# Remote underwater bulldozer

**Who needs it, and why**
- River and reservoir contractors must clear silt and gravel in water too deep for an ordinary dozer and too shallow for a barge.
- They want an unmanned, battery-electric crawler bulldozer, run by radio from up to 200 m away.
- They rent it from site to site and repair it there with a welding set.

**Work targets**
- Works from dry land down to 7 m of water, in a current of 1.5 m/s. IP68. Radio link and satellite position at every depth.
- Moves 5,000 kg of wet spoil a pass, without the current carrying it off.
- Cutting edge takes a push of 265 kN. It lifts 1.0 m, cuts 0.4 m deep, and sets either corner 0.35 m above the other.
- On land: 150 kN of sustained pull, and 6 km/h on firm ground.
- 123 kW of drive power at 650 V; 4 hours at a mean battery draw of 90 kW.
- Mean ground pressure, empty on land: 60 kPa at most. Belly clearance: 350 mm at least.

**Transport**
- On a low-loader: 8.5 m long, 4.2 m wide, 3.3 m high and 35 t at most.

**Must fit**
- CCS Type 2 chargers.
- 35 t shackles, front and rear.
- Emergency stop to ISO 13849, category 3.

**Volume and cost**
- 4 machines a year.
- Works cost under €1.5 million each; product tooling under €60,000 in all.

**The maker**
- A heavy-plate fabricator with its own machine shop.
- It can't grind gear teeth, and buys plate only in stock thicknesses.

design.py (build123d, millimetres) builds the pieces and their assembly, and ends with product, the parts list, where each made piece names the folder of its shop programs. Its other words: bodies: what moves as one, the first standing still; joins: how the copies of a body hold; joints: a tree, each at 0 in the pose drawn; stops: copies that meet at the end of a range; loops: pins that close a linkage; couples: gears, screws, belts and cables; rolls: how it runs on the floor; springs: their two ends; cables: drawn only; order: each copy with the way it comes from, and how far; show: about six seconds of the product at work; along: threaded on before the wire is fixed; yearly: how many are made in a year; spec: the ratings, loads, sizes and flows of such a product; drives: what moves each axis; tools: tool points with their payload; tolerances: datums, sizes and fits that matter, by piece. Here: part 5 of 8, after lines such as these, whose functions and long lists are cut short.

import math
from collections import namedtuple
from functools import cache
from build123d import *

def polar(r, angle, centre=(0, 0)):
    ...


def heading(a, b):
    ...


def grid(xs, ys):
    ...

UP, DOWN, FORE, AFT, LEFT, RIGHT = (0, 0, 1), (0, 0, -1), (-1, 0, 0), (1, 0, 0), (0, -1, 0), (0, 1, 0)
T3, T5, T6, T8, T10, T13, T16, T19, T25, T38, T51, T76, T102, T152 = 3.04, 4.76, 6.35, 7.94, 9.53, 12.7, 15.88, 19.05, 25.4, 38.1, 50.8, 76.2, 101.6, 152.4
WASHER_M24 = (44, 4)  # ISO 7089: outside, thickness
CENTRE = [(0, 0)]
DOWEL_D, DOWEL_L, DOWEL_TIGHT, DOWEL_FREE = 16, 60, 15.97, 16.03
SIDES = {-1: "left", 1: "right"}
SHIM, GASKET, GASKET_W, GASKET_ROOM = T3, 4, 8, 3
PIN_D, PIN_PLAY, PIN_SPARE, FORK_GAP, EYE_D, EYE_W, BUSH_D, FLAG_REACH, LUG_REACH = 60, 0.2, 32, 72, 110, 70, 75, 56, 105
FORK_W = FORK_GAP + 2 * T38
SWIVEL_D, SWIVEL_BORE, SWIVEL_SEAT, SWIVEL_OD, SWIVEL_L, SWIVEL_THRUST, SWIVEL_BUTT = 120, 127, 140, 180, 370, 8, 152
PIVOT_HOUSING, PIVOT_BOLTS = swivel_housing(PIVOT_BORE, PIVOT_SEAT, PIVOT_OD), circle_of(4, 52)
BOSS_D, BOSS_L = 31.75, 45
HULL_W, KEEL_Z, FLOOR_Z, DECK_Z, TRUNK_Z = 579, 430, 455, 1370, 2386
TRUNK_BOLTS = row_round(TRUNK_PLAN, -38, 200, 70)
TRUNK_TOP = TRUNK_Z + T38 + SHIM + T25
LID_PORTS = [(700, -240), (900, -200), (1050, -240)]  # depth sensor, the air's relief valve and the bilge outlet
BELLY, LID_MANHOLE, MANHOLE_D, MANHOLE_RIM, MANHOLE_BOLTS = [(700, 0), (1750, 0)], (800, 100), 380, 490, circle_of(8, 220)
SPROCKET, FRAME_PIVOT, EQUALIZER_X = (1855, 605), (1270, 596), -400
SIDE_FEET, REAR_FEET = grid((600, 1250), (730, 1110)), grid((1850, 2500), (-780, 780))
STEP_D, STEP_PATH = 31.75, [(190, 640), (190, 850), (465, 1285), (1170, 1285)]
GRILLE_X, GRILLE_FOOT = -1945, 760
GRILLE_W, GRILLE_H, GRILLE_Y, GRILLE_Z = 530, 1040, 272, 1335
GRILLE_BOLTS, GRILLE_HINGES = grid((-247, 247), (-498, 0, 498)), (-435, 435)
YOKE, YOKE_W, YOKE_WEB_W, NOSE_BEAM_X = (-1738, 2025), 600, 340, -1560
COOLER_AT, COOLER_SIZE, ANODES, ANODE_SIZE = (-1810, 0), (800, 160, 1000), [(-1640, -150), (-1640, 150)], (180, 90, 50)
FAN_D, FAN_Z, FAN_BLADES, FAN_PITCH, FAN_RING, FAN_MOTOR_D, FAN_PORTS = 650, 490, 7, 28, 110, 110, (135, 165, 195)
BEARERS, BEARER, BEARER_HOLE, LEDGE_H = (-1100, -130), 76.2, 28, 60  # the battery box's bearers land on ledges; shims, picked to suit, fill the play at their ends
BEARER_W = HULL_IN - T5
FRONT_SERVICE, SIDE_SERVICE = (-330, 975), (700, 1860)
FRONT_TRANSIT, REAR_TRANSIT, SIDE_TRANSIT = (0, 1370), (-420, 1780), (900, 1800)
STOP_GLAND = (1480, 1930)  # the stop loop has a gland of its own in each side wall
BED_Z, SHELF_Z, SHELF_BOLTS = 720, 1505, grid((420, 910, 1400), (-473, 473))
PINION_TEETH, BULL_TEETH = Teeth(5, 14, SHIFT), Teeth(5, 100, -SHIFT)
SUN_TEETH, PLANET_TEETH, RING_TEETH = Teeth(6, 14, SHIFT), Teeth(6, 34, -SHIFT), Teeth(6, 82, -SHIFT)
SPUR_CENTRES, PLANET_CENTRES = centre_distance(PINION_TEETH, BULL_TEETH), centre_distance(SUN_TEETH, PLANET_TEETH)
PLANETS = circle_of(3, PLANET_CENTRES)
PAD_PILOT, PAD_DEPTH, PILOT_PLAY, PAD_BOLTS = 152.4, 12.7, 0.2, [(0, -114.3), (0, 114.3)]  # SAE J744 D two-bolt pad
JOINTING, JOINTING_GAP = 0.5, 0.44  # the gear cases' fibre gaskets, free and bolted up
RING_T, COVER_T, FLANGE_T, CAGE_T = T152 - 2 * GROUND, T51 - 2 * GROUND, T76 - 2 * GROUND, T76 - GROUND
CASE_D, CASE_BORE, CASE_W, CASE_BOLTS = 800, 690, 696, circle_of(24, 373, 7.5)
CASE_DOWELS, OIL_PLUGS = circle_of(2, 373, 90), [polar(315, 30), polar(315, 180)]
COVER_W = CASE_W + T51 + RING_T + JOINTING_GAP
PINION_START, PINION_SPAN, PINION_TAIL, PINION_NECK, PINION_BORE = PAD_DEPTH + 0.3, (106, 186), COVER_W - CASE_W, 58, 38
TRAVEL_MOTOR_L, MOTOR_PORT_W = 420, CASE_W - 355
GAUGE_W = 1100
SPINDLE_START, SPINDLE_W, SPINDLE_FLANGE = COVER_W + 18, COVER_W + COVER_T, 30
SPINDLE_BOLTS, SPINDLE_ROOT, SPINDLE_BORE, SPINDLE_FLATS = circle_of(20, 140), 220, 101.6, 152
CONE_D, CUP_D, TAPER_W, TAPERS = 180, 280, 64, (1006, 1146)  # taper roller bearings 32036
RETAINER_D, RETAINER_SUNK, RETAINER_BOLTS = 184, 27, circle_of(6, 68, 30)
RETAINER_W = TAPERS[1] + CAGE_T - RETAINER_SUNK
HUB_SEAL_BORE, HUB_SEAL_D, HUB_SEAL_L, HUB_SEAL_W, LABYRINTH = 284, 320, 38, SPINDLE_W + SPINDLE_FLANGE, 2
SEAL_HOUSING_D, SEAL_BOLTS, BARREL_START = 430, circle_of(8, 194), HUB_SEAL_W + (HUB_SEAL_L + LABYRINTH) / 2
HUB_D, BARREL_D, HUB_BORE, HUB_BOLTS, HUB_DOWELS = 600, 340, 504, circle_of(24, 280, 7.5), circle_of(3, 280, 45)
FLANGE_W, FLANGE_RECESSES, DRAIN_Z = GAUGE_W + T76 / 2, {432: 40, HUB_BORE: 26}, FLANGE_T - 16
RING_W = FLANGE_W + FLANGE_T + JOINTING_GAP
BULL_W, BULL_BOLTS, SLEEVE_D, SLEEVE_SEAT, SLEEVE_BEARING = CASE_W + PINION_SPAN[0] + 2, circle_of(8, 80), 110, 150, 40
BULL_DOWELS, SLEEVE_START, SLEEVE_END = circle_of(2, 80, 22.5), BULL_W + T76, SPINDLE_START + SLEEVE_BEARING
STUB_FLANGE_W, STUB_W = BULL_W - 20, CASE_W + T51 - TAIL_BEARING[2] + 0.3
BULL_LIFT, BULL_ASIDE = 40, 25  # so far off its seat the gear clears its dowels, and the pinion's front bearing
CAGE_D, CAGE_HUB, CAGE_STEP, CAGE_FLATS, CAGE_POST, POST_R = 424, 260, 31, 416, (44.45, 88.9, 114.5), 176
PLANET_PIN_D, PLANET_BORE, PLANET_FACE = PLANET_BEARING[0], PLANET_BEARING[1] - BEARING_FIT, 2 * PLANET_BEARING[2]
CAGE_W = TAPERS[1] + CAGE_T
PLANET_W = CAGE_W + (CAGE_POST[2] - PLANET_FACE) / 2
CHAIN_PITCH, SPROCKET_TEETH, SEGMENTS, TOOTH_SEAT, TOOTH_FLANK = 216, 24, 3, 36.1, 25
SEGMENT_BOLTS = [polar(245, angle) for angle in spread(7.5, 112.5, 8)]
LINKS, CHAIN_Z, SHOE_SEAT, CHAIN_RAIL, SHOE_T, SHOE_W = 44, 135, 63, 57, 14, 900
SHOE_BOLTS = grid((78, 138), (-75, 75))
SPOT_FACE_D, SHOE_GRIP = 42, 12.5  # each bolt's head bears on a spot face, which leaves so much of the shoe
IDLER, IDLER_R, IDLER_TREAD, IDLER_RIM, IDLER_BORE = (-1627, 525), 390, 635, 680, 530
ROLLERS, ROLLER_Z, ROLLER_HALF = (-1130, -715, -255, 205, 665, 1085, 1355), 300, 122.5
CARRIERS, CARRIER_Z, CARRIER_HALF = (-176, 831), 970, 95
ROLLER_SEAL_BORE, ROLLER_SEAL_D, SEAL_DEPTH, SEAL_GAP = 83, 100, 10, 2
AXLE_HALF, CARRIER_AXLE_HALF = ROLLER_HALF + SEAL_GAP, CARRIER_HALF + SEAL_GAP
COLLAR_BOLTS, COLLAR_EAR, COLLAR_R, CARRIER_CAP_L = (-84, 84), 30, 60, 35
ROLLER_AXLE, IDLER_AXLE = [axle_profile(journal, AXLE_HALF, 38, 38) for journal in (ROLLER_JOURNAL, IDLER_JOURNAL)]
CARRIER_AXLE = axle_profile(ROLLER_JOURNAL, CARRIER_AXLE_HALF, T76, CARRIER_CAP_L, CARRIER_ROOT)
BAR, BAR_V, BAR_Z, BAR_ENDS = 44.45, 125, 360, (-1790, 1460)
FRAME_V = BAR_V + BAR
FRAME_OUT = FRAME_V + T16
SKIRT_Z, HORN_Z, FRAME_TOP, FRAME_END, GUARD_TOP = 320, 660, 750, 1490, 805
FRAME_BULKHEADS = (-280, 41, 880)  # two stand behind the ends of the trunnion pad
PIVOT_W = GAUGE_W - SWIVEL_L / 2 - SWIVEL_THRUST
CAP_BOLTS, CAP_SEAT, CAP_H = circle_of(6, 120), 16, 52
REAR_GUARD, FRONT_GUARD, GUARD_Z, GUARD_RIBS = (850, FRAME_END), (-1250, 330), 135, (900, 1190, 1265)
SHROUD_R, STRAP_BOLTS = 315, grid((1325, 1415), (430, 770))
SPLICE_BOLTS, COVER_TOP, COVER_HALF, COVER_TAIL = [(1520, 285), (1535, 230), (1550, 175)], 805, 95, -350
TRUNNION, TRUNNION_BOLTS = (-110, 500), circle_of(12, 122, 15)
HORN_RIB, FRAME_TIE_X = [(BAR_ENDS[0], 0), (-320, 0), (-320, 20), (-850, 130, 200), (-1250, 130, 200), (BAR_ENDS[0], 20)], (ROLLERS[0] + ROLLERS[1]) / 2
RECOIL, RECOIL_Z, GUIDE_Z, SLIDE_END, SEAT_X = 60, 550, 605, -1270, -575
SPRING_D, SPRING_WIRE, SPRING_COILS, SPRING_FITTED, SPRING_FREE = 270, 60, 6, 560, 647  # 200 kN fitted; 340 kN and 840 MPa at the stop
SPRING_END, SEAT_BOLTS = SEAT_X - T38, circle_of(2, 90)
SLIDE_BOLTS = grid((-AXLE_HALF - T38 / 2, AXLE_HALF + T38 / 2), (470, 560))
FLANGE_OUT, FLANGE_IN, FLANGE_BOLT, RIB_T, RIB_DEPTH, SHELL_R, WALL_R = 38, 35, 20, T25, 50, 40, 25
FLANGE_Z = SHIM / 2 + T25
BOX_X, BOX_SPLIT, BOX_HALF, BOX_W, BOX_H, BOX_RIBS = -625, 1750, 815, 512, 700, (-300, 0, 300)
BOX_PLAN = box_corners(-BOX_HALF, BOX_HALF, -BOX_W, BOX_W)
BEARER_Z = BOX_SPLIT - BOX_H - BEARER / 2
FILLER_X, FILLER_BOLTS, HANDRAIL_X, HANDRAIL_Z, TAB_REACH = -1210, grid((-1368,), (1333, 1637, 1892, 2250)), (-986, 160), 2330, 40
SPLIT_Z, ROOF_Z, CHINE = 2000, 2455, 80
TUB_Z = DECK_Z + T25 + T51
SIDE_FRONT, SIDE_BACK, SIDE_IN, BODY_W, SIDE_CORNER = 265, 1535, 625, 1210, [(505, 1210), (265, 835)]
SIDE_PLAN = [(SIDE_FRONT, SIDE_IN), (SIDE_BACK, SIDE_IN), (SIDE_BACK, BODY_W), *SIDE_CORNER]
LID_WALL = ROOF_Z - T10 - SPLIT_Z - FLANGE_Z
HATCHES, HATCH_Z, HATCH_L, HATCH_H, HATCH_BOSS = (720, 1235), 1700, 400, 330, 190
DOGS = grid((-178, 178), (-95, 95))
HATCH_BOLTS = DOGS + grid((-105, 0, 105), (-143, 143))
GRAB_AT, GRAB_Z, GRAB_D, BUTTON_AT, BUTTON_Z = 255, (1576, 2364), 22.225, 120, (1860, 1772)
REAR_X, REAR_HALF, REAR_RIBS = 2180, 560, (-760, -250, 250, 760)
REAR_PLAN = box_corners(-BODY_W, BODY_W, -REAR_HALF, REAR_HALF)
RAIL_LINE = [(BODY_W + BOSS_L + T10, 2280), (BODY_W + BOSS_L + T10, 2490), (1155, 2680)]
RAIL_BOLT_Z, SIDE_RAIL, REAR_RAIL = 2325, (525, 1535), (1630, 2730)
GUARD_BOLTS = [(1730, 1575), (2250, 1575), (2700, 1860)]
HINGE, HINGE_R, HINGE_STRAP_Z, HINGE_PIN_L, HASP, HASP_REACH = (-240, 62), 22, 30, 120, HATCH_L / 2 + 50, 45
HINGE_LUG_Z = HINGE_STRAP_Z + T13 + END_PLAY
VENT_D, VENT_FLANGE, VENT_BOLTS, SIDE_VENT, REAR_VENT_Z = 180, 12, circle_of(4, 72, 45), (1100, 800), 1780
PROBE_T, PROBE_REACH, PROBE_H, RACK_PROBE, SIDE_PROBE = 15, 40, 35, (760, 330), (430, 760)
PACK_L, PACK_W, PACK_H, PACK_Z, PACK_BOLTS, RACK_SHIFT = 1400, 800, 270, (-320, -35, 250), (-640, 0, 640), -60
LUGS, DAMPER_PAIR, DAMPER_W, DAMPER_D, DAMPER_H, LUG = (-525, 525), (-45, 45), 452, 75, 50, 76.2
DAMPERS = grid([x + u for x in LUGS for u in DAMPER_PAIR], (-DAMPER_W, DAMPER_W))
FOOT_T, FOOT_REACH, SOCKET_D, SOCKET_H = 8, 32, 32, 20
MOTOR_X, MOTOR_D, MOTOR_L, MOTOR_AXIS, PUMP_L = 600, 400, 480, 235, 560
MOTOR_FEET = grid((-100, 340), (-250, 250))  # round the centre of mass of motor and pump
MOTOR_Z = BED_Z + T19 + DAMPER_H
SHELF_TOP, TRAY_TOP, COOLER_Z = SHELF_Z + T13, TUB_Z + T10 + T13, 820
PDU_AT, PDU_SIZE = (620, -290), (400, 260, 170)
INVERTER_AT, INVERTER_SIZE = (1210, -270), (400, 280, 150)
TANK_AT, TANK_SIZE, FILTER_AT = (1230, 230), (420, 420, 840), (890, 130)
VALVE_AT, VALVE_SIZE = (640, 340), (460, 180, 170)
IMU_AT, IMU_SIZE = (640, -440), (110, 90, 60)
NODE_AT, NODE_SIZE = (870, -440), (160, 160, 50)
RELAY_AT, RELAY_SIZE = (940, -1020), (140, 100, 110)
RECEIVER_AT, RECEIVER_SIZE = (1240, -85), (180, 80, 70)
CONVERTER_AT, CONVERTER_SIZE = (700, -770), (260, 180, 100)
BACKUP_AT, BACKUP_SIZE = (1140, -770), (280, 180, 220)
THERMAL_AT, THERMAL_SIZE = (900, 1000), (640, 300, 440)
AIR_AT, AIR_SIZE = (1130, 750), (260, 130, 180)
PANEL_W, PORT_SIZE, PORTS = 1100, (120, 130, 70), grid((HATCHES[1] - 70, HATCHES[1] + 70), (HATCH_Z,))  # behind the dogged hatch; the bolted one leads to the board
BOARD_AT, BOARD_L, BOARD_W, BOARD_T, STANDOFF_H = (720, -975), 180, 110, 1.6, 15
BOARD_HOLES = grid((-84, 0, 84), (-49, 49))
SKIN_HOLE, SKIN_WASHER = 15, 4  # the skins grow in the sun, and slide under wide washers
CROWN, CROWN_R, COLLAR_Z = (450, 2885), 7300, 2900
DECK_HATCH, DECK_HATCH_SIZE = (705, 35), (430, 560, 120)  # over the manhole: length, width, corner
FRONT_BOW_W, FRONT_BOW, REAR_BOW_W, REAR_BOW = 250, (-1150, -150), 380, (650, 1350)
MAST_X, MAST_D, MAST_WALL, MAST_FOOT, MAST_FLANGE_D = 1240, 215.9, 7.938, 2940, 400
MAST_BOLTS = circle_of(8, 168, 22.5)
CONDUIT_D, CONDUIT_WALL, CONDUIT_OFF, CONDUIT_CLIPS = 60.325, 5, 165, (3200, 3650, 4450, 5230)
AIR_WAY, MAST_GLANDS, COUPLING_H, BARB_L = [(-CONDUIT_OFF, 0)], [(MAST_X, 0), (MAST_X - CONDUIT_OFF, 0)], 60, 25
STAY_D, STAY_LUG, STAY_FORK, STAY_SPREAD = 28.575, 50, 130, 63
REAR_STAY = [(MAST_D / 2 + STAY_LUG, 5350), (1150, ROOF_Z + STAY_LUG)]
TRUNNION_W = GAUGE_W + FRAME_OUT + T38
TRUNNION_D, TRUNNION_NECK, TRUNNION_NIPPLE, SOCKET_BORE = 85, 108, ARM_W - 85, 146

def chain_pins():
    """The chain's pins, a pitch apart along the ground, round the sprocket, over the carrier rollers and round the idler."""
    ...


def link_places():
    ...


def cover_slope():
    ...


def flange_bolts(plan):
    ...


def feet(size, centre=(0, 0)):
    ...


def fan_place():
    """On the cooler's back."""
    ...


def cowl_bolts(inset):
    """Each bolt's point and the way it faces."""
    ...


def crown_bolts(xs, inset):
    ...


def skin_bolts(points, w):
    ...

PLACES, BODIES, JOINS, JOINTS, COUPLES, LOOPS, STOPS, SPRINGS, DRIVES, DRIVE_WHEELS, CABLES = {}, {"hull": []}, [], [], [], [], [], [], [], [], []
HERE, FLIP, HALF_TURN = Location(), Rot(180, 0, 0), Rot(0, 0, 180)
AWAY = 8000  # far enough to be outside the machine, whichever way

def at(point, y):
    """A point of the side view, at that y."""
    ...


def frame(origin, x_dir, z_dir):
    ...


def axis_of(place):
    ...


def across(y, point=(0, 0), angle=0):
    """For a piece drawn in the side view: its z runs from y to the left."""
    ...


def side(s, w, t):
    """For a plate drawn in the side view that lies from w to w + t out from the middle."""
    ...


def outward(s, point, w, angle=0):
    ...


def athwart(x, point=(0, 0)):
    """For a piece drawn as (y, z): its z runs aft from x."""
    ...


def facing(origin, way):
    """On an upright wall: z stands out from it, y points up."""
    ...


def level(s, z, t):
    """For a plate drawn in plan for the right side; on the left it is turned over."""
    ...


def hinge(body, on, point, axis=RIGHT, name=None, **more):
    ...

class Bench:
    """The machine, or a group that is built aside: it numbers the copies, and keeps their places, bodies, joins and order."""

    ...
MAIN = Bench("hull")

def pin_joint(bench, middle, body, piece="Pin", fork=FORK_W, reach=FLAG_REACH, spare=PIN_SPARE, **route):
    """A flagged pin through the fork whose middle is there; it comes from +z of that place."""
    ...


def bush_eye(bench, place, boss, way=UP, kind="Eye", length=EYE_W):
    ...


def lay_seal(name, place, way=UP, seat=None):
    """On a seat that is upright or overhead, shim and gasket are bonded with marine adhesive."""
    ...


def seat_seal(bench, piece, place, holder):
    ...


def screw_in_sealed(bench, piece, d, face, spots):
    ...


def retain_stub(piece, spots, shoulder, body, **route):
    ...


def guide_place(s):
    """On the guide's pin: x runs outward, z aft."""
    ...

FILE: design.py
def fit_nose():
    cooler, *anodes = [Pos(*spot, COOLER_Z) * Rot(0, 0, 90) for spot in (COOLER_AT, *ANODES)]
    fan = MAIN.unit([("Oil cooler", cooler, "hull"), ("Cooler fan", cooler * fan_place(), "fan")], AFT, then=UP, first=700)
    hinge("fan", "hull", (cooler * fan_place() * Pos(0, 0, FAN_PORTS[1])).position, AFT)
    DRIVES.append({"joint": "fan", "by": fan, "rated": 24, "peak": 28, "speed": 12000})  # 8 cm3 at 210 and 250 bar
    for place in anodes:
        MAIN.put("Anode", place, AFT, then=UP, first=700)
    for place, size in [(cooler, COOLER_SIZE), *grid(anodes, [ANODE_SIZE])]:
        MAIN.bolts("Bolt M12x20", place, feet(size), FOOT_T, path=[(0, 0, 80), (700, 0, 0), (0, 0, AWAY)])
    for s in SIDES:
        place = facing((GRILLE_X, s * GRILLE_Y, GRILLE_Z), FORE)
        grille = MAIN.put("Grille", place, FORE)
        MAIN.bolts("Bolt M12x20", place, GRILLE_BOLTS, T6)
        for z in GRILLE_HINGES:
            MAIN.put("Grille hinge", frame((GRILLE_X, s * (GRILLE_Y + GRILLE_W / 2), GRILLE_Z + z), (0, s, 0), FORE), FORE, weld=[grille, "Grille frame-1"])


def close_manhole(cover, place, seat=None):
    lay_seal("Manhole", place, axis_of(place), seat)
    MAIN.put(cover, place * Pos(0, 0, SHIM), axis_of(place))
    MAIN.bolts("Bolt M12x30", place, MANHOLE_BOLTS, SHIM + T13)


def drive_place(s, w=0):
    """z runs outward along the sprocket's axis, x up to the motor."""
    return outward(s, SPROCKET, w, 90)


def under(w):
    """The place of a fibre gasket in the gap behind a face."""
    return Pos(0, 0, w - (JOINTING + JOINTING_GAP) / 2)


def build_pinion(origin, rotor):
    """Each bearing is pressed up to its shoulder with a sleeve on its inner ring."""
    first_stage = Bench(rotor, origin)
    pinion = first_stage.put("Pinion", HERE)
    for bearing, seat, way in (("Pinion bearing", Pos(0, 0, PINION_START), DOWN), ("Tail bearing", Pos(0, 0, PINION_TAIL), UP)):
        _, inner = first_stage.unit([(f"{bearing} outer", seat, "hull"), (f"{bearing} inner", seat, rotor)], way)
        JOINS.append([pinion, inner, "press"])
    return first_stage, pinion


def build_case_cover(origin, sun, first_stage, sun_turn):
    """The cover with the spindle, the pinion, the bull gear and the sun; the gear slides into mesh from the side, and keeps the pinion in."""
    cover, inside = Bench("hull", origin), Pos(0, 0, COVER_W)
    spindle = cover.put("Spindle", HERE)
    cover.put("Case cover", inside, DOWN)
    cover.bolts("Bolt M20x80", inside * FLIP, SPINDLE_BOLTS, 0)
    screw_in_sealed(cover, "Oil plug", 24, Pos(0, 0, SPINDLE_W), OIL_PLUGS)
    cover.put("Seal gasket", under(SPINDLE_W + JOINTING_GAP))
    housing = cover.put("Seal housing", Pos(0, 0, SPINDLE_W + JOINTING_GAP))
    cover.bolts("Bolt M20x100", HERE, SEAL_BOLTS, SPINDLE_W + JOINTING_GAP + CAGE_T)
    seat_seal(cover, "Hub seal", Pos(0, 0, HUB_SEAL_W), housing)
    cover.take(first_stage, DOWN)
    outer, inner = cover.unit([("Bull bearing outer", Pos(0, 0, SPINDLE_START), "hull"), ("Bull bearing inner", Pos(0, 0, SPINDLE_START), sun)], DOWN)
    shaft = cover.seen_from(origin * Rot(0, 0, sun_turn), sun)
    bull_hub = shaft.put("Bull gear hub", HERE, DOWN)
    JOINS.extend([[outer, spindle, "press"], [bull_hub, inner, "press"]])
    for spot in BULL_DOWELS:
        shaft.put("Dowel", Pos(*spot, SLEEVE_START + 24 - DOWEL_L), DOWN, press=bull_hub)
    bull = shaft.put("Bull gear", Pos(0, 0, BULL_W), path=[(0, 0, -BULL_LIFT), polar(BULL_ASIDE, 180 - sun_turn), (0, 0, -AWAY)])
    sun_shaft = shaft.put("Sun shaft", HERE)
    shaft.bolts("Bolt M20x100", Pos(0, 0, BULL_W) * FLIP, CENTRE, 0)
    end = Bench(sun, shaft.origin)
    stub = end.put("Bull gear stub", HERE)
    for spot in BULL_DOWELS:
        end.put("Dowel", Pos(*spot, BULL_W - 24), press=stub)
    _, inner = end.unit([("Tail bearing outer", Pos(0, 0, STUB_W), "hull"), ("Tail bearing inner", Pos(0, 0, STUB_W), sun)], DOWN)
    JOINS.append([stub, inner, "press"])
    shaft.take(end, DOWN)
    shaft.bolts("Bolt M16x120", Pos(0, 0, STUB_FLANGE_W) * FLIP, BULL_BOLTS, 0)
    return cover, bull, sun_shaft


def build_hub(origin, body):
    """Seats, faces and dowel holes are finished after the flange is welded on."""
    hub, segments = Bench(body, origin), []
    barrel = hub.put("Hub barrel", HERE)
    face = hub.put("Hub flange", Pos(0, 0, FLANGE_W), weld=barrel)
    hub.put("Socket plug", frame((2 - HUB_D / 2, 0, FLANGE_W + DRAIN_Z), UP, FORE), FORE)
    for spot in HUB_DOWELS:
        hub.put("Dowel", Pos(*spot, RING_W - DOWEL_L / 2), press=face)
    for k in range(SEGMENTS):
        place = Rot(0, 0, 360 * k / SEGMENTS) * Pos(0, 0, FLANGE_W) * FLIP
        segments.append(hub.put("Sprocket segment", place, DOWN))
        hub.bolts("Bolt M20x100", place, SEGMENT_BOLTS, T76)
    for place, way in ((Pos(0, 0, TAPERS[0]), DOWN), (Pos(0, 0, TAPERS[1]) * FLIP, UP)):
        if way == UP:
            hub.put("Cone spacer", Pos(0, 0, TAPERS[0] + TAPER_W), body="hull")
        cup, _ = hub.unit([("Hub bearing cup", place, body), ("Hub bearing cone", place, "hull")], way)
        JOINS.append([cup, barrel, "press"])
    seat_seal(hub, "Hub seal", Pos(0, 0, HUB_SEAL_W + HUB_SEAL_L) * FLIP, barrel)
    return hub, segments


def fit_planets(drive, name, ring_turn):
    """The cage is bolted on empty; each planet then slides in from the side, and its pin goes through it."""
    cage = Bench("hull", drive.origin)
    spider = cage.put("Planet carrier", Pos(0, 0, TAPERS[1]))
    posts = [cage.put("Cage post", Rot(0, 0, heading(spot, (0, 0))) * Pos(POST_R, 0, CAGE_W), weld=spider) for spot in PLANETS]
    cage.put("Cage cheek", Pos(0, 0, CAGE_W + CAGE_POST[2]), weld=posts)
    drive.take(cage)
    drive.put("Carrier retainer", Pos(0, 0, RETAINER_W))
    drive.bolts("Bolt M16x40", HERE, RETAINER_BOLTS, RETAINER_W + T16)
    wheels = {}
    for k, spot in enumerate(PLANETS, 1):
        angle, out = heading((0, 0), spot), Vector(spot).normalized()
        planet = Bench(f"{name} planet {k}", drive.origin * Pos(*spot, PLANET_W))
        wheels[planet.body] = planet.put("Planet gear", Rot(0, 0, angle + (180 + (ring_turn - angle) * RING_TEETH.count) / PLANET_TEETH.count))
        for seat, way in ((HERE, DOWN), (Pos(0, 0, PLANET_FACE / 2), UP)):
            outer, _ = planet.unit([("Planet bearing outer", seat, planet.body), ("Planet bearing inner", seat, "hull")], way)
            JOINS.append([outer, wheels[planet.body], "press"])
        for end in (FLIP, Pos(0, 0, PLANET_FACE)):
            planet.put("Planet washer", end, axis_of(end), body="hull")
        drive.take(planet, out, then=UP, first=250)
        drive.put("Planet pin", Pos(*spot, CAGE_W) * Rot(0, 0, angle))
        drive.bolts("Bolt M12x45", frame((0, 0, CAGE_W + CAGE_POST[2] + T25 / 2), UP, out), CENTRE, CAGE_FLATS / 2, then=UP)
        hinge(planet.body, "hull", planet.origin.position)
    return wheels


def fit_final_drive(s):
    name, origin = SIDES[s], drive_place(s)
    rotor, sun, hub_body = f"{name} motor", f"{name} sun", f"{name} sprocket"
    ring_turn = -s * SPROCKET_PHASE
    sun_turn = -ring_turn * RING_TEETH.count / SUN_TEETH.count
    drive, motor = MAIN.seen_from(origin), Pos(SPUR_CENTRES, 0, CASE_W)
    meshed = motor * Rot(0, 0, (180 - sun_turn * BULL_TEETH.count) / PINION_TEETH.count)
    first_stage, pinion = build_pinion(origin * meshed, rotor)
    cover, bull, sun_shaft = build_case_cover(origin, sun, first_stage, sun_turn)
    for spot in CASE_DOWELS:
        drive.put("Dowel", Pos(*spot, COVER_W - DOWEL_L / 2), press=f"Case ring-{list(SIDES).index(s) + 1}")
    drive.put("Case gasket", under(COVER_W))
    drive.take(cover)
    drive.bolts("Bolt M20x80", HERE, CASE_BOLTS, SPINDLE_W)
    # The sun is turned by hand until the motor's spline enters the pinion.
    inboard = CASE_W - TRAVEL_MOTOR_L / 2 + 50
    case, shaft = drive.unit([("Travel motor", motor, "hull"), ("Travel motor shaft", meshed, rotor)], path=[(0, 0, -inboard), (0, -s * 700, 0), (AWAY, 0, 0)])
    drive.bolts("Bolt M20x45", motor * FLIP, PAD_BOLTS, 24, path=[(0, 0, -600), (0, -s * 700, 0), (AWAY, 0, 0)])

    wheel, lid = MAIN.seen_from(origin * Rot(0, 0, ring_turn), hub_body), RING_W + RING_T + JOINTING_GAP
    hub, segments = build_hub(wheel.origin, hub_body)
    drive.take(hub)
    planets = fit_planets(drive, name, ring_turn)
    wheel.put("Hub gasket", under(RING_W))
    ring = wheel.put("Ring gear", Pos(0, 0, RING_W))
    wheel.put("Hub gasket", under(lid))
    wheel.put("Hub cover", Pos(0, 0, lid))
    wheel.bolts("Bolt M16x200", HERE, HUB_BOLTS, lid + T16)

    hinge(hub_body, "hull", at(SPROCKET, s * GAUGE_W))
    hinge(sun, "hull", at(SPROCKET, s * (SPINDLE_START + SLEEVE_BEARING)))
    hinge(rotor, "hull", (origin * motor).position)
    first = f"{name} planet 1"
    COUPLES.extend({"follows": body, "drive": hub_body, "ratio": RING_TEETH.count / PLANET_TEETH.count, "between": [planet, ring]} for body, planet in planets.items())
    COUPLES.append({"follows": sun, "drive": first, "ratio": -PLANET_TEETH.count / SUN_TEETH.count, "between": [sun_shaft, planets[first]]})
    COUPLES.append({"follows": rotor, "drive": sun, "ratio": -BULL_TEETH.count / PINION_TEETH.count, "between": [pinion, bull]})
    # 200 cm3 at 300 and 450 bar, through 41.8:1 at 92%; 224 l/min give 3.9 km/h, and 7 km/h once the motor has shifted to 112 cm3.
    DRIVES.append({"joint": hub_body, "by": [case, shaft], "rated": 36800, "peak": 55000, "speed": 270, "brake": True})
    DRIVE_WHEELS.append([hub_body, *segments])
    return segments


SPROCKET_PHASE = next(heading(SPROCKET, p) for p in chain_pins() if p[0] > SPROCKET[0] + 200) % (360 / SPROCKET_TEETH)


def bush_wheel(bench, shell, half, kind="Roller"):
    for end in (HERE, FLIP):
        seat = end * Pos(0, 0, half - SEAL_DEPTH)
        bench.put(f"{kind} bush", seat, axis_of(end), press=shell)
        seat_seal(bench, f"{kind} seal", seat, shell)


def plugged_axle(bench, piece, profile, place, body):
    axle = bench.put(piece, place, DOWN, body)
    bench.put("Socket plug", place * Pos(0, 0, profile[-1][1]), axis_of(place), body=body)
    return axle


def close_wheel(wheel, end, half, piece, place, axle, body, kind="Roller"):
    """Presses a collar with the standing half of a seal onto one end of the axle."""
    collar = Bench(body)
    holder = collar.put(piece, place)
    seat_seal(collar, f"{kind} seal", wheel.origin * end * Pos(0, 0, half + SEAL_DEPTH) * FLIP, holder)
    wheel.take(collar, axis_of(end))
    JOINS.append([holder, axle, "press"])


def weld_track_frame(s):
    y, out, track = s * GAUGE_W, (0, s, 0), Bench(f"{SIDES[s]} frame")
    inner = track.put("Track frame inner", side(s, GAUGE_W - FRAME_OUT, T16))
    track.put("Equalizer seat", outward(s, (EQUALIZER_X, FRAME_PIVOT[1]), GAUGE_W - FRAME_V), out, weld=inner)
    for z in (-FORK_W / 2, FORK_GAP / 2):
        track.put("Pin lug", guide_place(s) * Pos(0, 0, z) * HALF_TURN, (0, -s, 0), weld=inner)
    rails = [track.put("Roller rail", Pos(0, y) * level(-s, BAR_Z, BAR), out, weld=inner)]
    walls = [track.put(piece, athwart(x, (y, 0)), weld=inner) for piece, x in [("Spring seat", SEAT_X), *(("Track frame bulkhead", x) for x in FRAME_BULKHEADS)]]
    outer = track.put("Track frame outer", side(s, GAUGE_W + FRAME_V, T16), out, weld=walls)
    rails.append(track.put("Roller rail", Pos(0, y) * level(s, BAR_Z, BAR), DOWN, weld=outer))
    for way, wall, rail in zip((-s, s), (inner, outer), rails):
        horn = track.put("Idler horn", across(y + way * (FRAME_V + T16 / 2) + T16 / 2), FORE, weld=[wall, rail])
        track.put("Slide liner", across(y + way * (FRAME_V - T6 / 2) + T6 / 2), FORE, weld=horn)
        track.put("Idler guide", Pos(0, y + way * (BAR_V + BAR / 2), GUIDE_Z), weld=[horn, wall])
        track.put("Horn rib", Pos(0, y + way * FRAME_OUT) * level(way, BAR_Z, T51), (0, way, 0), weld=[horn, wall])
    track.put("Frame tie", Pos(FRAME_TIE_X, y, BAR_Z), DOWN, weld=rails)
    start = outward(s, FRAME_PIVOT, GAUGE_W - SWIVEL_L / 2)
    housing = track.put("Pivot housing", start, out, weld=[inner, outer])
    top = track.put("Track frame top", Pos(0, y, FRAME_TOP - T16), weld=[inner, outer])
    hood = track.put("Spring cover", athwart(0, (y, 0)), weld=[inner, outer])
    track.put("Cover slope", aimed(y, *cover_slope()) * Rot(-90, 0, 0), weld=[hood, top])
    pedestals = [track.put("Carrier pedestal", facing((x, s * (GAUGE_W - CARRIER_AXLE_HALF - T76), CARRIER_Z), out), weld=top) for x in CARRIERS]
    guards = [track.put(piece, side(s, GAUGE_W + FRAME_V, T16), out, weld=outer) for piece in ("Rear roller guard", "Front roller guard", "Sprocket guard")]
    for x in GUARD_RIBS:
        track.put("Guard rib", frame((x - s * T16 / 2, y + s * FRAME_OUT, 0), out, (s, 0, 0)), out, weld=guards[0])
    track.put("Guard flange", Pos(0, y + s * FRAME_OUT) * level(s, GUARD_Z, T13), out, weld=guards[0])
    track.put("Guard splice", side(s, GAUGE_W + FRAME_V - T16, T16), DOWN, weld=guards[0])
    track.bolts("Bolt M16x35", outward(s, (0, 0), GAUGE_W + FRAME_OUT), [(x, -s * z) for x, z in SPLICE_BOLTS], 0)
    track.put("Hub shroud", outward(s, SPROCKET, GAUGE_W + FRAME_OUT), out, weld=guards[2])
    track.put("Trunnion pad", outward(s, TRUNNION, GAUGE_W + FRAME_OUT), out, weld=outer)
    track.put("Guard strap", side(s, GAUGE_W + FRAME_OUT, T16), out, weld=guards[2])
    track.bolts("Bolt M20x45", outward(s, (0, 0), GAUGE_W + FRAME_OUT), [(x, -s * z) for x, z in STRAP_BOLTS], T16)
    for end in (start * FLIP, start * Pos(0, 0, SWIVEL_L)):
        track.put("Pivot seal", end, axis_of(end), press=track.put("Pivot bush", end, axis_of(end), press=housing))
    return track, pedestals

def fit_track_frame(s):
    name, y = SIDES[s], s * GAUGE_W
    track, pedestals = weld_track_frame(s)
    wheels, slider, plug_outside = {}, f"{name} recoil", HERE if s < 0 else FLIP
    idler = Bench(f"{name} idler", across(y, IDLER))
    hub = idler.put("Idler hub", HERE)
    web = idler.put("Idler web", Pos(0, 0, -T38 / 2), weld=hub)
    rim = idler.put("Idler rim", Pos(0, 0, -T76 / 2), weld=web)
    for end in (Pos(0, 0, T76 / 2), Pos(0, 0, -T76 / 2) * FLIP):
        wheels[idler.body] = idler.put("Idler tread", end, axis_of(end), weld=rim)
    bush_wheel(idler, hub, ROLLER_HALF, "Idler")
    axle = plugged_axle(idler, "Idler axle", IDLER_AXLE, Rot(0, 0, -90) * plug_outside, slider)
    for way, end, piece in zip(SIDES, (HERE, FLIP), ("Left idler slide", "Idler slide")):
        close_wheel(idler, end, AXLE_HALF, piece, across(y + way * (AXLE_HALF + T38)), axle, slider, "Idler")
    yoke = idler.seen_from(HERE, slider)
    yoke.put("Idler crosshead", athwart(SLIDE_END, (y, 0)), AFT)
    yoke.bolts("Bolt M20x80", athwart(SLIDE_END, (y, 0)), SLIDE_BOLTS, T51)
    adjuster = yoke.put("Track adjuster", athwart(SLIDE_END + T51, (y, RECOIL_Z)), AFT)
    tail = athwart(SPRING_END, (y, RECOIL_Z))
    spring = yoke.put("Recoil spring", tail * FLIP, AFT, body=track.body)
    seat = yoke.put("Spring plate", tail, AFT, body=track.body)
    STOPS.append({"joint": slider, "at": 0, "between": [yoke.put("Nut M48", tail * Pos(0, 0, T38), AFT), seat]})
    track.take(idler, FORE)
    track.bolts("Bolt M16x60", tail, SEAT_BOLTS, 2 * T38, then=DOWN, first=65)
    JOINTS.append({"name": slider, "type": "slide", "on": track.body, "moves": slider, "at": at(IDLER, y), "axis": AFT, "range": [0, RECOIL]})
    hinge(idler.body, slider, at(IDLER, y))
    STOPS.append({"joint": slider, "at": RECOIL, "between": [adjuster, seat]})
    SPRINGS.append({"copy": spring, "from": [track.body, (SPRING_END, y, RECOIL_Z)], "to": [slider, (SPRING_END - SPRING_FITTED, y, RECOIL_Z)]})
    for k, x in enumerate(ROLLERS, 1):
        roller = Bench(f"{name} roller {k}", across(y, (x, ROLLER_Z)))
        wheels[roller.body] = roller.put("Track roller", HERE)
        bush_wheel(roller, wheels[roller.body], ROLLER_HALF)
        axle = plugged_axle(roller, "Roller axle", ROLLER_AXLE, plug_outside, track.body)
        for end in (HERE, Rot(0, 180, 0)):
            close_wheel(roller, end, AXLE_HALF, "Roller collar", roller.origin * end * Pos(0, 0, AXLE_HALF), axle, track.body)
        track.take(roller, DOWN)
        track.bolts("Bolt M20x60", Pos(x, y, BAR_Z) * FLIP, grid(COLLAR_BOLTS, (-AXLE_HALF - T38 / 2, AXLE_HALF + T38 / 2)), COLLAR_EAR)
        hinge(roller.body, track.body, (x, y, ROLLER_Z))
    for k, (x, pedestal) in enumerate(zip(CARRIERS, pedestals), 1):
        roller = Bench(f"{name} carrier {k}", outward(s, (x, CARRIER_Z), GAUGE_W))
        wheels[roller.body] = roller.put("Carrier roller", HERE)
        bush_wheel(roller, wheels[roller.body], CARRIER_HALF)
        axle = plugged_axle(roller, "Carrier axle", CARRIER_AXLE, HERE, track.body)
        close_wheel(roller, HERE, CARRIER_AXLE_HALF, "Carrier cap", roller.origin * Pos(0, 0, CARRIER_AXLE_HALF), axle, track.body)
        seat_seal(track, "Roller seal", roller.origin * Pos(0, 0, -CARRIER_AXLE_HALF - SEAL_DEPTH), pedestal)
        JOINS.append([axle, pedestal, "press"])
        track.take(roller, (0, s, 0))
        back = roller.origin * Pos(0, 0, CARRIER_AXLE[0][1]) * FLIP
        track.put("End washer", back, axis_of(back))
        track.bolts("Bolt M20x45", back, CENTRE, T13)
        hinge(roller.body, track.body, (x, y, CARRIER_Z))
    track.put("Trunnion", outward(s, TRUNNION, 0, 90), (0, s, 0))
    track.put("Grease nipple", Pos(TRUNNION[0], s * TRUNNION_NIPPLE, TRUNNION[1] + TRUNNION_NECK / 2))
    track.bolts("Bolt M20x60", outward(s, TRUNNION, TRUNNION_W), TRUNNION_BOLTS, 30)
    guide = Bench(f"{name} guide", guide_place(s))
    bush_eye(guide, Pos(0, 0, -EYE_W / 2), guide.put("Guide block", Pos(0, 0, -T51 / 2)))
    MAIN.take(guide, AFT, then=UP)
    MAIN.take(track, (0, s, 0))
    pin_joint(MAIN, guide_place(s), track.body, then=UP, first=200)
    hinge(guide.body, track.body, guide.origin.position, AFT, range=[-0.6, 0.6], holds_by="load")  # the block squares itself to its slot
    retain_stub("Pivot retainer", PIVOT_BOLTS, outward(s, FRAME_PIVOT, PIVOT_W), "hull")
    cap = outward(s, FRAME_PIVOT, GAUGE_W + FRAME_OUT)
    MAIN.put("Pivot cap", cap, (0, s, 0), body=track.body)
    MAIN.bolts("Bolt M12x30", cap, CAP_BOLTS, CAP_SEAT, track.body)
    MAIN.bolts("Socket plug", cap, CENTRE, CAP_H, track.body)
    return wheels


def fit_track(s, segments, wheels):
    name, middle = SIDES[s], across(s * GAUGE_W)
    track = MAIN.seen_from(middle, f"{name} frame")
    chain = track.name("Track chain", HERE)  # chain and shoes run round the frame; they are listed as part of it
    MAIN.steps.append({"put": [chain], "in_place": "wound"})  # laid round open and closed by its master pin
    for link in link_places():
        track.put("Track shoe", link, (0, 0, -s))
        track.bolts("Bolt M20x70", link * Rot(90, 0, 0), SHOE_BOLTS, SHOE_SEAT + SHOE_GRIP, then=(0, 0, -s), first=75)
    COUPLES.extend({"follows": joint, "drive": f"{name} sprocket", "between": [wheel, segments[k % SEGMENTS]], "belt": chain} for k, (joint, wheel) in enumerate(wheels.items()))


def weld_arch(upright, flange_piece, flange_place, shells, rib, ribs, ends, half):
    """A tub or lid of two bent shells on a flange; upright has y toward its crown and z along it."""
    half_box = Bench("hull")
    ring = half_box.put(flange_piece, flange_place)
    view = half_box.seen_from(upright)
    first = view.put(shells[0], HERE, RIGHT, weld=ring)
    skins = [first, view.put(shells[1], Rot(0, 180, 0), RIGHT, weld=[ring, first])]
    for z in ribs:
        view.put(rib, Pos(0, 0, z - RIB_T / 2), weld=skins)
    caps = [view.put(piece, Pos(0, 0, s * (half - T13 / 2) - T13 / 2), (0, 0, s), weld=[ring, *skins]) for s, piece in zip(SIDES, ends)]
    return half_box, skins, caps


def fit_vent(bench, place, wall):
    bench.put("Vent pad", place, axis_of(place), weld=wall)
    bench.put("Vent valve", place * Pos(0, 0, T25), axis_of(place))
    bench.bolts("Bolt M12x30", place, VENT_BOLTS, T25 + VENT_FLANGE)


def probe_places():
    """On the floors of the front, rear, left and right housings."""
    floors = [rack * Pos(*RACK_PROBE, T10 - depth) * Rot(0, 0, 90) for rack, depth in zip(racks(), (BOX_H, SPLIT_Z - TUB_Z))]
    return dict(zip(("front", "rear", *SIDES.values()), floors + [Pos(SIDE_PROBE[0], s * SIDE_PROBE[1], TUB_Z + T10) for s in SIDES]))


def fit_probe(tub, housing, floor):
    place = probe_places()[housing]
    tub.put("Wall boss", place, weld=floor)
    tub.put("Leak probe", place * Pos(0, 0, BOSS_L))
    tub.bolts("Bolt M12x30", place, CENTRE, BOSS_L + PROBE_T)


def lower_rack(split):
    hung = split * Pos(RACK_SHIFT, 0, 0)
    MAIN.bolts("Rack mount", hung, DAMPERS, -SHIM / 2)
    rack = Bench("hull", hung)  # it sways a little on its mounts, and is listed with the hull
    for s in SIDES:
        wall = Bench("hull", hung)
        cheek = wall.put("Rack side", side(s, PACK_W / 2, T10))
        for x in LUGS:
            wall.put("Rack lug", frame((x, s * (PACK_W / 2 + T10), DAMPER_H - SHIM / 2), (0, s, 0), (s, 0, 0)), (0, s, 0), weld=cheek)
        rack.take(wall, (0, s, 0))
        for z in PACK_Z:
            if s < 0:
                rack.put("Battery pack", Pos(0, 0, z), RIGHT)
            rack.bolts("Bolt M16x35", outward(s, (0, z), PACK_W / 2), grid(PACK_BOLTS, (0,)), T10)
    MAIN.take(rack)
    MAIN.bolts("Bolt M12x25", hung, DAMPERS, DAMPER_H - SHIM / 2 + T13)


def close_lid(lid, seal, place, spots, split):
    lay_seal(seal, place)
    MAIN.take(lid)
    MAIN.bolts("Bolt M12x45", split, spots, FLANGE_Z)


def fit_battery_box():
    split = Pos(BOX_X, 0, BOX_SPLIT)
    up, down = athwart(BOX_X, (0, BOX_SPLIT)), athwart(BOX_X, (0, BOX_SPLIT)) * HALF_TURN
    tub, bottoms, ends = weld_arch(down, "Box tub flange", split * Pos(0, 0, -FLANGE_Z), ["Box shell"] * 2, "Box rib", BOX_RIBS, ["Box end", "Box transit end"], BOX_HALF)
    lid, tops, (brow_end, _) = weld_arch(up, "Box lid flange", split * Pos(0, 0, SHIM / 2), ["Box shell"] * 2, "Box rib", BOX_RIBS, ["Box transit end", "Box end"], BOX_HALF)
    for x in BEARERS:
        tub.put("Box bearer", across(BEARER_W, (x, BEARER_Z)), DOWN, weld=bottoms)
    for s, bottom, top in zip(SIDES, bottoms, tops[::-1]):
        for spot in FILLER_BOLTS + grid(HANDRAIL_X, (HANDRAIL_Z,)):
            half, shell = (lid, top) if spot[1] > BOX_SPLIT else (tub, bottom)
            half.put("Wall boss", outward(s, spot, BOX_W), (0, s, 0), weld=shell)
        lid.put("Front hood bow", side(s, FRONT_BOW_W, T19), weld=top)
    fit_vent(lid, facing((BOX_X - BOX_HALF, 0, 2 * BOX_SPLIT - FRONT_TRANSIT[1]), FORE), brow_end)
    fit_probe(tub, "front", bottoms[1])
    tub.put("Cable transit", facing((BOX_X + BOX_HALF, *FRONT_TRANSIT), AFT), AFT, press=ends[1])
    MAIN.take(tub)
    for s in SIDES:
        for x in BEARERS:
            MAIN.put("Bearer shim", outward(s, (x, BEARER_Z), BEARER_W), then=(0, s, 0), first=200)
        for piece, z in (("Washer M24", 0), ("Bolt M24x70", WASHER_M24[1])):
            MAIN.bolts(piece, outward(s, (0, BEARER_Z), HULL_W), grid(BEARERS, (0,)), z)
    lower_rack(split)
    under_bosses = [(x, y) for x, y in flange_bolts(BOX_PLAN) if abs(BOX_X + x - HANDRAIL_X[1]) < BOSS_D]
    under_vent = [(x, y) for x, y in flange_bolts(BOX_PLAN) if x < -BOX_HALF and abs(y) < VENT_D / 2]
    close_lid(lid, "Box", split * Pos(0, 0, -SHIM / 2), [spot for spot in flange_bolts(BOX_PLAN) if spot not in under_bosses + under_vent], split)
    for spots, way in ((under_bosses, (-0.2, 0, 1)), (under_vent, (0, 0.6, 1))):
        MAIN.bolts("Bolt M12x45", split, spots, FLANGE_Z, then=way, first=60)
    for s in SIDES:
        out, wall = (0, s, 0), BOX_W + BOSS_L
        filler = Bench("hull")
        filler.put("Filler strip", side(s, wall + T6, T13), out, weld=filler.put("Filler plate", side(s, wall, T6)))
        MAIN.take(filler, out)
        MAIN.bolts("Bolt M12x30", outward(s, (0, 0), wall), [(x, -s * z) for x, z in FILLER_BOLTS], T6)
        rail = Bench("hull")
        bar = rail.put("Handrail", athwart(HANDRAIL_X[0] + TAB_REACH + 5, (s * (wall + T13 / 2), HANDRAIL_Z)))
        for x, angle in zip(HANDRAIL_X, (0, 180)):
            rail.put("Rail tab", outward(s, (x, HANDRAIL_Z), wall, angle), out, weld=bar)
        MAIN.take(rail, out)
        MAIN.bolts("Bolt M12x30", outward(s, (0, HANDRAIL_Z), wall), grid(HANDRAIL_X, (0,)), T13)


def corner_wall(s, along):
    """On the slanted front corner of a side housing, at the floor's height."""
    way = heading(*SIDE_CORNER)
    (x, y), (u, v) = polar(along, way, SIDE_CORNER[0]), polar(1, way - 90)
    return facing((x, s * y, 0), (u, s * v, 0))


def fit_top_rails(s):
    out = (0, s, 0)
    rail = Bench("hull", frame((sum(SIDE_RAIL) / 2, 0, 0), out, (s, 0, 0)))
    fence = rail.put("Side top rail", HERE)
    rail.put("Top rail bar", Pos(RAIL_LINE[0][0] + STEP_D / 2, 2450, 30 - (SIDE_RAIL[1] - SIDE_RAIL[0]) / 2), AFT, weld=fence)
    MAIN.take(rail, out)
    MAIN.put(f"{SIDES[s].title()} rear rail", frame((sum(REAR_RAIL) / 2, 0, 0), out, (s, 0, 0)), out)
    MAIN.bolts("Bolt M12x30", outward(s, (0, RAIL_BOLT_Z), BODY_W + BOSS_L), [(x, 0) for a, b in (SIDE_RAIL, REAR_RAIL) for x in (a + 40, b - 40)], T10)


def fit_side_housing(s):
    out, hand, grab = (0, s, 0), level(s, 0, 0), corner_wall(s, GRAB_AT)
    tub = Bench("hull")
    floor = tub.put("Tub floor", level(s, TUB_Z, T10))
    tub.put("Electrics tray" if s < 0 else "Thermal tray", Pos(0, 0, TUB_Z + T10), weld=floor)
    back = tub.put("Tub back", across(0 if s < 0 else SIDE_IN + BODY_W), AFT, weld=floor)
    wall = tub.put(f"{SIDES[s].title()} tub wall", hand, weld=[floor, back])
    inner = tub.put("Tub inner wall", side(s, SIDE_IN, T10), weld=[floor, back, wall])
    tub.put("Side tub flange", level(s, SPLIT_Z - FLANGE_Z, T25), weld=[wall, inner, back])
    for x, y in SIDE_FEET:
        tub.put("Housing foot", Pos(x, s * y, TUB_Z - T51), DOWN, weld=floor)
    hatches = [outward(s, (x, HATCH_Z), BODY_W) for x in HATCHES]
    coamings = [tub.put("Hatch coaming", place, out, weld=wall) for place in hatches]
    knuckle = frame((HATCHES[1] + HINGE[0], s * (BODY_W + HINGE[1]), HATCH_Z), AFT, (0, 0, s))
    lugs = [tub.put("Hinge lug", knuckle * Pos(0, 0, z), out, weld=wall) for z in (HINGE_LUG_Z, -HINGE_LUG_Z - T13)]
    for way in SIDES:
        tub.put("Wall boss", hatches[1] * Pos(0, way * HATCH_BOSS), out, weld=wall)
    tub.put("Wall boss", grab * Pos(0, GRAB_Z[0]), axis_of(grab), weld=wall)
    if s < 0:
        tub.put("Port panel", side(s, PANEL_W - T13, T13), weld="Electrics tray-1")
    hasp = Pos(HATCHES[1] + HASP, s * (BODY_W + HASP_REACH), HATCH_Z)
    tub.put("Hasp eye", hasp * Pos(0, 0, -T10 - 3) * Rot(0, 0, s * 90), out, weld=wall)
    fit_probe(tub, SIDES[s], floor)
    for piece, spot in (("Cable transit", SIDE_TRANSIT), ("Service transit", SIDE_SERVICE)):
        tub.put(piece, facing(at(spot, s * SIDE_IN), (0, -s, 0)), (0, -s, 0), press=inner)
    screw_in_sealed(tub, "Mast gland", 24, outward(s, STOP_GLAND, SIDE_IN) * FLIP, CENTRE)
    tub.bolts("Button nut", outward(s, STOP_GLAND, SIDE_IN), CENTRE, T10, then=(-0.5, 0, 1), first=80)
    MAIN.take(tub)
    MAIN.bolts("Bolt M20x60", Pos(0, 0, DECK_Z) * FLIP, [(x, -s * y) for x, y in SIDE_FEET], 0, then=out, first=70)
    (fit_electrics if s < 0 else fit_thermal)()

    lid, middle = Bench("hull"), Pos(0, 0, SPLIT_Z + FLANGE_Z + LID_WALL / 2) * hand
    ring = lid.put("Side lid flange", level(s, SPLIT_Z + SHIM / 2, T25))
    upper = lid.put("Lid outer wall", middle, weld=ring)
    behind = lid.put("Lid inner wall", middle, weld=[ring, upper])
    roof = lid.put("Side roof", level(s, ROOF_Z - T10, T10), weld=[upper, behind])
    lid.put("Wall boss", grab * Pos(0, GRAB_Z[1]), axis_of(grab), weld=upper)
    for x in (SIDE_RAIL[0] + 40, SIDE_RAIL[1] - 40):
        lid.put("Wall boss", outward(s, (x, RAIL_BOLT_Z), BODY_W), out, weld=upper)
    fit_vent(lid, Pos(SIDE_VENT[0], s * SIDE_VENT[1], ROOF_Z), roof)
    close_lid(lid, "Side", level(s, SPLIT_Z - SHIM / 2, SHIM), [(x, s * y) for x, y in flange_bolts(SIDE_PLAN)], Pos(0, 0, SPLIT_Z))

    for place, coaming in zip(hatches, coamings):
        lay_seal("Hatch", place * Pos(0, 0, T25), out, coaming)
    MAIN.put("Bolted hatch", hatches[0] * Pos(0, 0, T25 + SHIM), out)
    MAIN.bolts("Bolt M12x30", hatches[0], HATCH_BOLTS, T25 + SHIM + T13)
    door = Bench("hull", hatches[1] * Pos(0, 0, T25 + SHIM))
    leaf = door.put("Dogged hatch", HERE)
    for spot in DOGS:
        door.put("Dog block", Pos(*spot, T19), weld=leaf)
    door.put("Hatch handle", Pos(0, 0, T19), weld=leaf)
    door.seen_from(HERE).put("Hasp eye", hasp, out, weld=leaf)
    for z in (HINGE_STRAP_Z, -HINGE_STRAP_Z - T13):
        door.seen_from(knuckle).put("Hinge strap", Pos(0, 0, z), RIGHT, weld=leaf)
    MAIN.take(door, out)
    pin = MAIN.put("Hinge pin", knuckle * Pos(0, 0, -HINGE_PIN_L / 2), then=out, first=HINGE_PIN_L + 10)
    JOINS.extend([pin, lug, "press"] for lug in lugs)
    MAIN.bolts("Hatch dog", door.origin, DOGS, T19 + 35)
    rail = Bench("hull", grab * Pos(0, 0, BOSS_L))
    bar = rail.put("Grab rail", Pos(0, 0, T13))
    for z, angle in zip(GRAB_Z, (90, -90)):
        rail.put("Rail tab", Pos(0, z) * Rot(0, 0, angle), DOWN, weld=bar)
    MAIN.take(rail, axis_of(grab))
    MAIN.bolts("Bolt M12x30", rail.origin, grid((0,), GRAB_Z), T13)


def fit_rear_housing():
    split, up = Pos(REAR_X, 0, SPLIT_Z) * Rot(0, 0, -90), across(0, (REAR_X, SPLIT_Z))
    tub, bottoms, low_ends = weld_arch(up * HALF_TURN, "Rear tub flange", split * Pos(0, 0, -FLANGE_Z), ["Rear tub front shell", "Rear tub back shell"], "Rear tub rib", REAR_RIBS, ["Rear tub end"] * 2, BODY_W)
    lid, tops, high_ends = weld_arch(up, "Rear lid flange", split * Pos(0, 0, SHIM / 2), ["Rear lid shell"] * 2, "Rear lid rib", REAR_RIBS, ["Rear lid end"] * 2, BODY_W)
    for x, y in REAR_FEET:
        tub.put("Housing foot", Pos(x, y, TUB_Z - T51), DOWN, weld=bottoms[x > REAR_X])
    for s, low, high in zip(SIDES, low_ends[::-1], high_ends[::-1]):
        for spot in GUARD_BOLTS:
            tub.put("Wall boss", outward(s, spot, BODY_W), (0, s, 0), weld=low)
        for x in (REAR_RAIL[0] + 40, REAR_RAIL[1] - 40):
            lid.put("Wall boss", outward(s, (x, RAIL_BOLT_Z), BODY_W), (0, s, 0), weld=high)
        lid.put("Stay lug", stay_plane(s * STAY_SPREAD) * Pos(REAR_STAY[1]) * Rot(0, 0, 90) * Pos(0, 0, -T19 / 2), weld=tops[1])
    fit_vent(tub, facing((REAR_X + REAR_HALF, 0, REAR_VENT_Z), AFT), bottoms[1])
    fit_probe(tub, "rear", bottoms[1])
    tub.put("Cable transit", facing((REAR_X - REAR_HALF, *REAR_TRANSIT), FORE), FORE, press=bottoms[0])
    MAIN.take(tub)
    for s in SIDES:
        MAIN.bolts("Bolt M20x60", Pos(0, 0, DECK_Z) * FLIP, [p for p in REAR_FEET if s * p[1] < 0], 0, then=(0, s, 0), first=70)
    lower_rack(split)
    close_lid(lid, "Rear", split * Pos(0, 0, -SHIM / 2), flange_bolts(REAR_PLAN), split)
    for s in SIDES:
        MAIN.put("Corner guard", side(s, BODY_W + BOSS_L, T13), (0, s, 0))
        MAIN.bolts("Bolt M12x30", outward(s, (0, 0), BODY_W + BOSS_L), [(x, -s * z) for x, z in GUARD_BOLTS], T13)


def bolt_down(piece, spot, size, z, **route):
    MAIN.put(piece, Pos(*spot, z), **route)
    MAIN.bolts("Bolt M12x20", Pos(*spot, z), feet(size), FOOT_T, **route)


def fit_machinery():
    for unit in (("Attitude sensor", IMU_AT, IMU_SIZE), ("Sensor node", NODE_AT, NODE_SIZE)):
        bolt_down(*unit, BED_Z + T19, path=[(0, 0, 200), (0, 200, 0), (0, 0, AWAY)])
    bed = Pos(MOTOR_X, 0, MOTOR_Z)
    MAIN.bolts("Damper", bed, MOTOR_FEET, -DAMPER_H)
    power, pump = Bench("hull", bed), frame((MOTOR_L / 2, 0, MOTOR_AXIS), UP, AFT)
    power.unit([("Electric motor", HERE, "hull"), ("Motor rotor", pump * Pos(0, 0, -MOTOR_L), "pump drive")])
    power.unit([("Main pump", pump, "hull"), ("Pump rotor", pump, "pump drive")], AFT)
    hinge("pump drive", "hull", (MOTOR_X, 0, MOTOR_Z + MOTOR_AXIS), AFT)
    power.bolts("Bolt M20x45", pump, PAD_BOLTS, 24)
    MAIN.take(power)
    MAIN.bolts("Bolt M12x25", bed, MOTOR_FEET, T13)
    MAIN.put("Machinery shelf", Pos(0, 0, SHELF_Z))
    MAIN.bolts("Bolt M12x30", HERE, SHELF_BOLTS, SHELF_TOP)
    for unit in (("Distribution unit", PDU_AT, PDU_SIZE), ("Inverter", INVERTER_AT, INVERTER_SIZE), ("Valve block", VALVE_AT, VALVE_SIZE),
                 ("Stop receiver", RECEIVER_AT, RECEIVER_SIZE), ("Oil tank", TANK_AT, TANK_SIZE)):
        bolt_down(*unit, SHELF_TOP)


def fit_electrics():
    bolt_down("Converter", CONVERTER_AT, CONVERTER_SIZE, TRAY_TOP)
    bolt_down("Backup battery", BACKUP_AT, BACKUP_SIZE, TRAY_TOP)
    bolt_down("Safety relay", RELAY_AT, RELAY_SIZE, TRAY_TOP)
    board = Pos(*BOARD_AT, TRAY_TOP + STANDOFF_H)
    MAIN.bolts("Standoff", board, BOARD_HOLES, -STANDOFF_H)
    MAIN.put("Controller board", board)
    MAIN.bolts("Board screw", board, BOARD_HOLES, BOARD_T)
    for piece, spot in zip(("Service plug", "Charge inlet"), PORTS):
        port = outward(-1, spot, PANEL_W, 90)
        MAIN.put(piece, port, LEFT)
        MAIN.bolts("Bolt M12x20", port, feet(PORT_SIZE), FOOT_T)
    fit_buttons(-1, "Stop button", "Start button")


def fit_buttons(s, *pieces):
    wall = corner_wall(s, BUTTON_AT)
    for piece, z in zip(pieces, BUTTON_Z):
        screw_in_sealed(MAIN, piece, 24, wall, [(0, z)])
        MAIN.bolts("Button nut", wall * FLIP, [(0, -z)], T10, then=UP, first=80)


def fit_thermal():
    fit_buttons(1, "Stop button")
    bolt_down("Thermal unit", THERMAL_AT, THERMAL_SIZE, TRAY_TOP)
    bolt_down("Air compressor", AIR_AT, AIR_SIZE, TRAY_TOP)


def stay_plane(angle):
    """x runs out from the mast's axis, y up."""
    return frame((MAST_X, 0, 0), (*polar(1, angle), 0), (*polar(1, angle - 90), 0))


def close_trunk():
    lid = Bench("hull")
    cover = lid.put("Trunk lid", Pos(0, 0, TRUNK_TOP - T25))
    stub = lid.put("Mast stub", Pos(MAST_X, 0, TRUNK_TOP), weld=cover)
    lid.put("Mast head flange", Pos(MAST_X, 0, MAST_FOOT - T25), weld=stub)
    lid.put("Stay post", stay_plane(180) * Pos(0, 0, -T19 / 2), weld=cover)
    for s in SIDES:
        lid.put("Rear hood bow", side(s, REAR_BOW_W - T19, T19), weld=cover)
    lid.put("Manhole ring", Pos(*LID_MANHOLE, TRUNK_TOP - T25 - T19), DOWN, weld=cover)
    screw_in_sealed(lid, "Mast gland", 24, Pos(0, 0, TRUNK_TOP - T25) * FLIP, MAST_GLANDS)
    for piece, spot in zip(("Depth sensor", "Relief valve", "Bilge outlet"), LID_PORTS):
        screw_in_sealed(lid, piece, 20, Pos(0, 0, TRUNK_TOP), [spot])
    lay_seal("Trunk", Pos(0, 0, TRUNK_Z + T38))
    MAIN.take(lid)
    MAIN.bolts("Bolt M12x45", HERE, TRUNK_BOLTS, TRUNK_TOP)
    close_manhole("Manhole cover", Pos(*LID_MANHOLE, TRUNK_TOP))  # for oil and filter, under the hood's deck hatch


def fit_fairings():
    for piece, places in (("Nose cowl", skin_bolts(cowl_bolts(0), YOKE_WEB_W + T25 / 2)), ("Front hood", skin_bolts(crown_bolts(FRONT_BOW, 0), FRONT_BOW_W + T19 / 2)),
                          ("Rear hood", skin_bolts(crown_bolts(REAR_BOW, 0), REAR_BOW_W - T19 / 2))):
        MAIN.put(piece, HERE)
        for place in places:
            MAIN.put("Skin washer", place, axis_of(place))
            MAIN.bolts("Bolt M10x25", place, CENTRE, SKIN_WASHER)
    JOINS.append([MAIN.put("Deck hatch", Pos(*DECK_HATCH, COLLAR_Z + 0.12)), "Rear hood-1", "glue"])  # bedded in marine adhesive


def mast_section(tube_piece, pipe_piece, bottom, top, clip_heights):
    section = Bench("hull")
    foot = section.put("Mast foot flange", Pos(MAST_X, 0, bottom))
    pipe = section.put(tube_piece, Pos(MAST_X, 0, bottom + T25), weld=foot)
    clips = [section.put("Pipe clip", stay_plane(180) * Pos(0, z, -T19 / 2), FORE, weld=pipe) for z in clip_heights]
    conduit = section.put(pipe_piece, Pos(MAST_X - CONDUIT_OFF, 0, bottom + T25), weld=[foot, *clips])
    section.put("Mast head flange", Pos(MAST_X, 0, top - T25), weld=[pipe, conduit])
    return section, pipe, conduit


def bolt_section(section, z):
    """Its cable and hose are plugged in while it hangs a hand's width over the flange."""
    for piece, spots in (("Mast connector", CENTRE), ("Air coupling", AIR_WAY)):
        MAIN.bolts(piece, Pos(MAST_X, 0, z), spots, 0)
    MAIN.take(section)
    for spots, way in ((MAST_BOLTS[:4], RIGHT), (MAST_BOLTS[4:], LEFT)):
        MAIN.bolts("Bolt M20x50", Pos(MAST_X, 0, z), spots, T25, then=way, first=70)
